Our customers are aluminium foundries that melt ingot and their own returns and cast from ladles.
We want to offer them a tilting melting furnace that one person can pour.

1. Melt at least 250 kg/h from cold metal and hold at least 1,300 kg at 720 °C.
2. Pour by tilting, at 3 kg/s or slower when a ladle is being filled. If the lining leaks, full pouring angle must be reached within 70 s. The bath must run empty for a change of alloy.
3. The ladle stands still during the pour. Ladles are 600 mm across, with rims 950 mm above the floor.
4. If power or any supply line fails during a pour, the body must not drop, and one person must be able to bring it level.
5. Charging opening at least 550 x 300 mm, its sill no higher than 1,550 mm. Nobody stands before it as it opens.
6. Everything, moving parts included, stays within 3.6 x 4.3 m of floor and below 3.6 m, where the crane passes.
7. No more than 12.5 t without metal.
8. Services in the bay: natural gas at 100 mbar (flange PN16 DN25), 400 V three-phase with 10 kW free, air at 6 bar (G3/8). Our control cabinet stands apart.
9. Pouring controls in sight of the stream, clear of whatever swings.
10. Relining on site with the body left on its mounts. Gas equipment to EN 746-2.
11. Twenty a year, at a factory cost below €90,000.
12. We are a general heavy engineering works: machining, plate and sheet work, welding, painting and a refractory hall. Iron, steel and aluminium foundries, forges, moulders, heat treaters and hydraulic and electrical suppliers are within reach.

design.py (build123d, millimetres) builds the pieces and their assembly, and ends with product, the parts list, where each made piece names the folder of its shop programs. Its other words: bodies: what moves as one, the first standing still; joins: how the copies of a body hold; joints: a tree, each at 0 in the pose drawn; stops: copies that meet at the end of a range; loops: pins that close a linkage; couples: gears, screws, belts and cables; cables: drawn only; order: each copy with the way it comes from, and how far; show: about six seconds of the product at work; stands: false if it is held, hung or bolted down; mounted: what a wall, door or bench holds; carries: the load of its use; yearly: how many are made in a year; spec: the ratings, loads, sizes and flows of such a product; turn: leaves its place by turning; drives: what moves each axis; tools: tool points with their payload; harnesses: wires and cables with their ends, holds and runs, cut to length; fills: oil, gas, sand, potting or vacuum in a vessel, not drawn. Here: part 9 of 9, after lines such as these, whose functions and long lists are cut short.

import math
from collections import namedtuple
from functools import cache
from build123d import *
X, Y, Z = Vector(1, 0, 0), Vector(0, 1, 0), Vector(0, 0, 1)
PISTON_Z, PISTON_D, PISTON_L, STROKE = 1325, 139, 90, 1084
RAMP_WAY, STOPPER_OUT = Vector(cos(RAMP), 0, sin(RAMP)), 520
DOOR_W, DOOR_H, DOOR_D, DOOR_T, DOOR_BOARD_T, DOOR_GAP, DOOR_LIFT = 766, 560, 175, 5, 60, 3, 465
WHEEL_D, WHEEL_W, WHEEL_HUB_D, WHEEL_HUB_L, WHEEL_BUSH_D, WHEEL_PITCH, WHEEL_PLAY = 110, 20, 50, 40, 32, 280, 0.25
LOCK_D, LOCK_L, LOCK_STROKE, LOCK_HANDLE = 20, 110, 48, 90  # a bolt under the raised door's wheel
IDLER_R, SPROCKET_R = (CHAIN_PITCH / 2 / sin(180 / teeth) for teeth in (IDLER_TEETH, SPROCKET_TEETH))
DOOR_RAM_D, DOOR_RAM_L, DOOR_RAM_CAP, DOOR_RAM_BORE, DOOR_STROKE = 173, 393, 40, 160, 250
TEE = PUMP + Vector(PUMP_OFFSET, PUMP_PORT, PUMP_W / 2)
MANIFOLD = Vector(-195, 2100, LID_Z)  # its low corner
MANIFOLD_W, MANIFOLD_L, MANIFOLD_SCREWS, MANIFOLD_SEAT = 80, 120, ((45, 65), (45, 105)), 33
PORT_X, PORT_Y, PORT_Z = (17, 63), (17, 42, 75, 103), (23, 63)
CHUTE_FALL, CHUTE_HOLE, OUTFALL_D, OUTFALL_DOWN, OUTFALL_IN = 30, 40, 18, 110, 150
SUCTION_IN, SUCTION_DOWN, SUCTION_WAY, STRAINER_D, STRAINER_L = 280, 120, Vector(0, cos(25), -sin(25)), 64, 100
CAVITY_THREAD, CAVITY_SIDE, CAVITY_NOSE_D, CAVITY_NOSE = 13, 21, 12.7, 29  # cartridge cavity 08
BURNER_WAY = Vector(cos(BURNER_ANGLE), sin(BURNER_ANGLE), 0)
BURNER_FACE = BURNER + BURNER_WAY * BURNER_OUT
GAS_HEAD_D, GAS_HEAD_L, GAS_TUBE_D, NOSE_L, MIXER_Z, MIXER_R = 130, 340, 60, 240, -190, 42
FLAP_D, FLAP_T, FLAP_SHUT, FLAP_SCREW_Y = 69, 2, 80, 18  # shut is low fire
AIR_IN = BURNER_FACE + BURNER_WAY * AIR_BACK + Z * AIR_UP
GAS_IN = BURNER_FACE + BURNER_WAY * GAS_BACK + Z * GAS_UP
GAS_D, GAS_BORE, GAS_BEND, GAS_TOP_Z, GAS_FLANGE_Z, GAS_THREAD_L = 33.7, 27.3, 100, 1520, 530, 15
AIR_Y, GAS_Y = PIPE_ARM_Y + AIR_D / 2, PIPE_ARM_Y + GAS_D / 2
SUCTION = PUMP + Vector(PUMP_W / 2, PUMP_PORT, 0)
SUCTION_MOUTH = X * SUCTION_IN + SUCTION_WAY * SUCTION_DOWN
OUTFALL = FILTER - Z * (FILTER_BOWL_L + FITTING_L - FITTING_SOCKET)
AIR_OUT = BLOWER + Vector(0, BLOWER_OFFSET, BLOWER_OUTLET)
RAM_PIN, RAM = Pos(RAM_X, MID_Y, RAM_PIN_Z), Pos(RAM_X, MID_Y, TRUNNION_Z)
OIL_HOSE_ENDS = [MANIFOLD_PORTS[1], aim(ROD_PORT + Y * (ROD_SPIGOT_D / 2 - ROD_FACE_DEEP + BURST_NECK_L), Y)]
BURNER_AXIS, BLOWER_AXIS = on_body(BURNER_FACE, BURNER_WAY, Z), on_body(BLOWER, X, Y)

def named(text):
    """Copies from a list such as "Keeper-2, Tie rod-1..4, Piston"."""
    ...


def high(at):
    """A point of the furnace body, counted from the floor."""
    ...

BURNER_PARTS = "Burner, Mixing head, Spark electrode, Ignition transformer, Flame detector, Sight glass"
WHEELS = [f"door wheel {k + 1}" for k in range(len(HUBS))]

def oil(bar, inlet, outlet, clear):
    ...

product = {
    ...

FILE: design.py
    "show": [
        {"move": {"door": DOOR_LIFT, "idler": math.degrees(DOOR_STROKE / IDLER_R), "air flap": FLAP_SHUT, "blower": 720,
                  **dict.fromkeys(WHEELS, math.degrees(2 * DOOR_LIFT / WHEEL_D))}, "seconds": 1.1},
        *[{"move": {f"door lock.{way}": to, "blower": 840 + 120 * k}, "seconds": 0.15}
          for k, (way, to) in enumerate((("turn", -90), ("slide", LOCK_STROKE), ("turn", 0), ("turn", -90), ("slide", 0), ("turn", 0)))],
        {"move": {"door": 0, "idler": 0, "damper": 50, "spout plug": STOPPER_OUT, "blower": 2160, **dict.fromkeys(WHEELS, 0)}, "seconds": 1},
        {"move": {"stroke": STROKE, "pump": 1440, "blower": 3600}, "seconds": 2.2},
        {"move": {"stroke": 0, "damper": 0, "air flap": 0, "blower": 4680}, "seconds": 1.5},
        {"move": {"spout plug": 0, "blower": 5040}, "seconds": 0.4},
    ],

    "spec": {
        "size": [3150, 3755, 2705],
        "grams": 11000000,
        "volts": 400, "watts": 4800,
        # The combustion air cools the burner. Only the lining's inner faces are so hot
        "hot": dict.fromkeys(named(BURNER_PARTS), 80) | {"Mixing head-1": 600, "Burner block-1": 1400, "Upper wall-1": 1050, "Hearth-1": 750},
        "mates": [["Gas flange-1", "PN16 flange 25"], ["Air set-1", "G3/8 port"], ["Weld socket-1", "G1/2 port"],
                  ["Bell housing-1", "IEC 100 B5 bell"], ["Bell housing-1", "SAE A mount"], ["Rear post-1", "UCP 206 frame"],
                  ["Manifold-1", "cavity 08"], ["Station lid-1", "22 hole"]],
        "work": [{"drive": "stroke", "by": "fluid", "out": "tilt", "travel": 30, "newtons": 15e6, "rated": 97000}],  # the melt's moment
        "loads": [{"in": "Cylinder barrel-1", "bar": 80}],
        "flows": [{"of": "gas", "bar": 0.1, "in": high((GAS_IN.X, GAS_Y, GAS_FLANGE_Z + 5)), "out": high(BURNER_FACE - BURNER_WAY * 230),
                   "open": {"gas cock": 0}, "shut": {"gas cock": 90}, "bore": 24},
                  {"of": "air", "bar": 0.05, "in": high(AIR_OUT - Z * 40), "out": high(AIR_IN + Z * 40), "bore": 68},
                  {"of": "air", "bar": 0.05, "in": high(AIR_IN + Z * 40), "open": {"air flap": 0}, "bore": 16,
                   "out": (BURNER_AXIS * Pos(MIXER_R, 0, 20 - NOSE_L)).position},
                  # Oil: tank to pump, pump to check valve, check valve to hose, hose to the cap end, valves to the tank
                  oil(0, SUCTION + SUCTION_MOUTH + SUCTION_WAY * 60, SUCTION - X * 10, 20),
                  oil(80, TEE - Z * 6, MANIFOLD + (PORT_X[0], PORT_Y[1], MANIFOLD_W - CAVITY_NOSE - 4), 7.5),
                  oil(80, MANIFOLD + (PORT_X[0], PORT_Y[1] - 14, PORT_Z[1]), OIL_HOSE_ENDS[0].position - Y * 45, 6),
                  oil(80, OIL_HOSE_ENDS[1].position + Y * 45, RAM.position + Z * (PISTON_Z + PISTON_L + 4), 6),
                  oil(2, MANIFOLD + (PORT_X[1], PORT_Y[2], PORT_Z[0]), OUTFALL + (OUTFALL_IN - 10, 0, -OUTFALL_DOWN), 7)],
    },
}
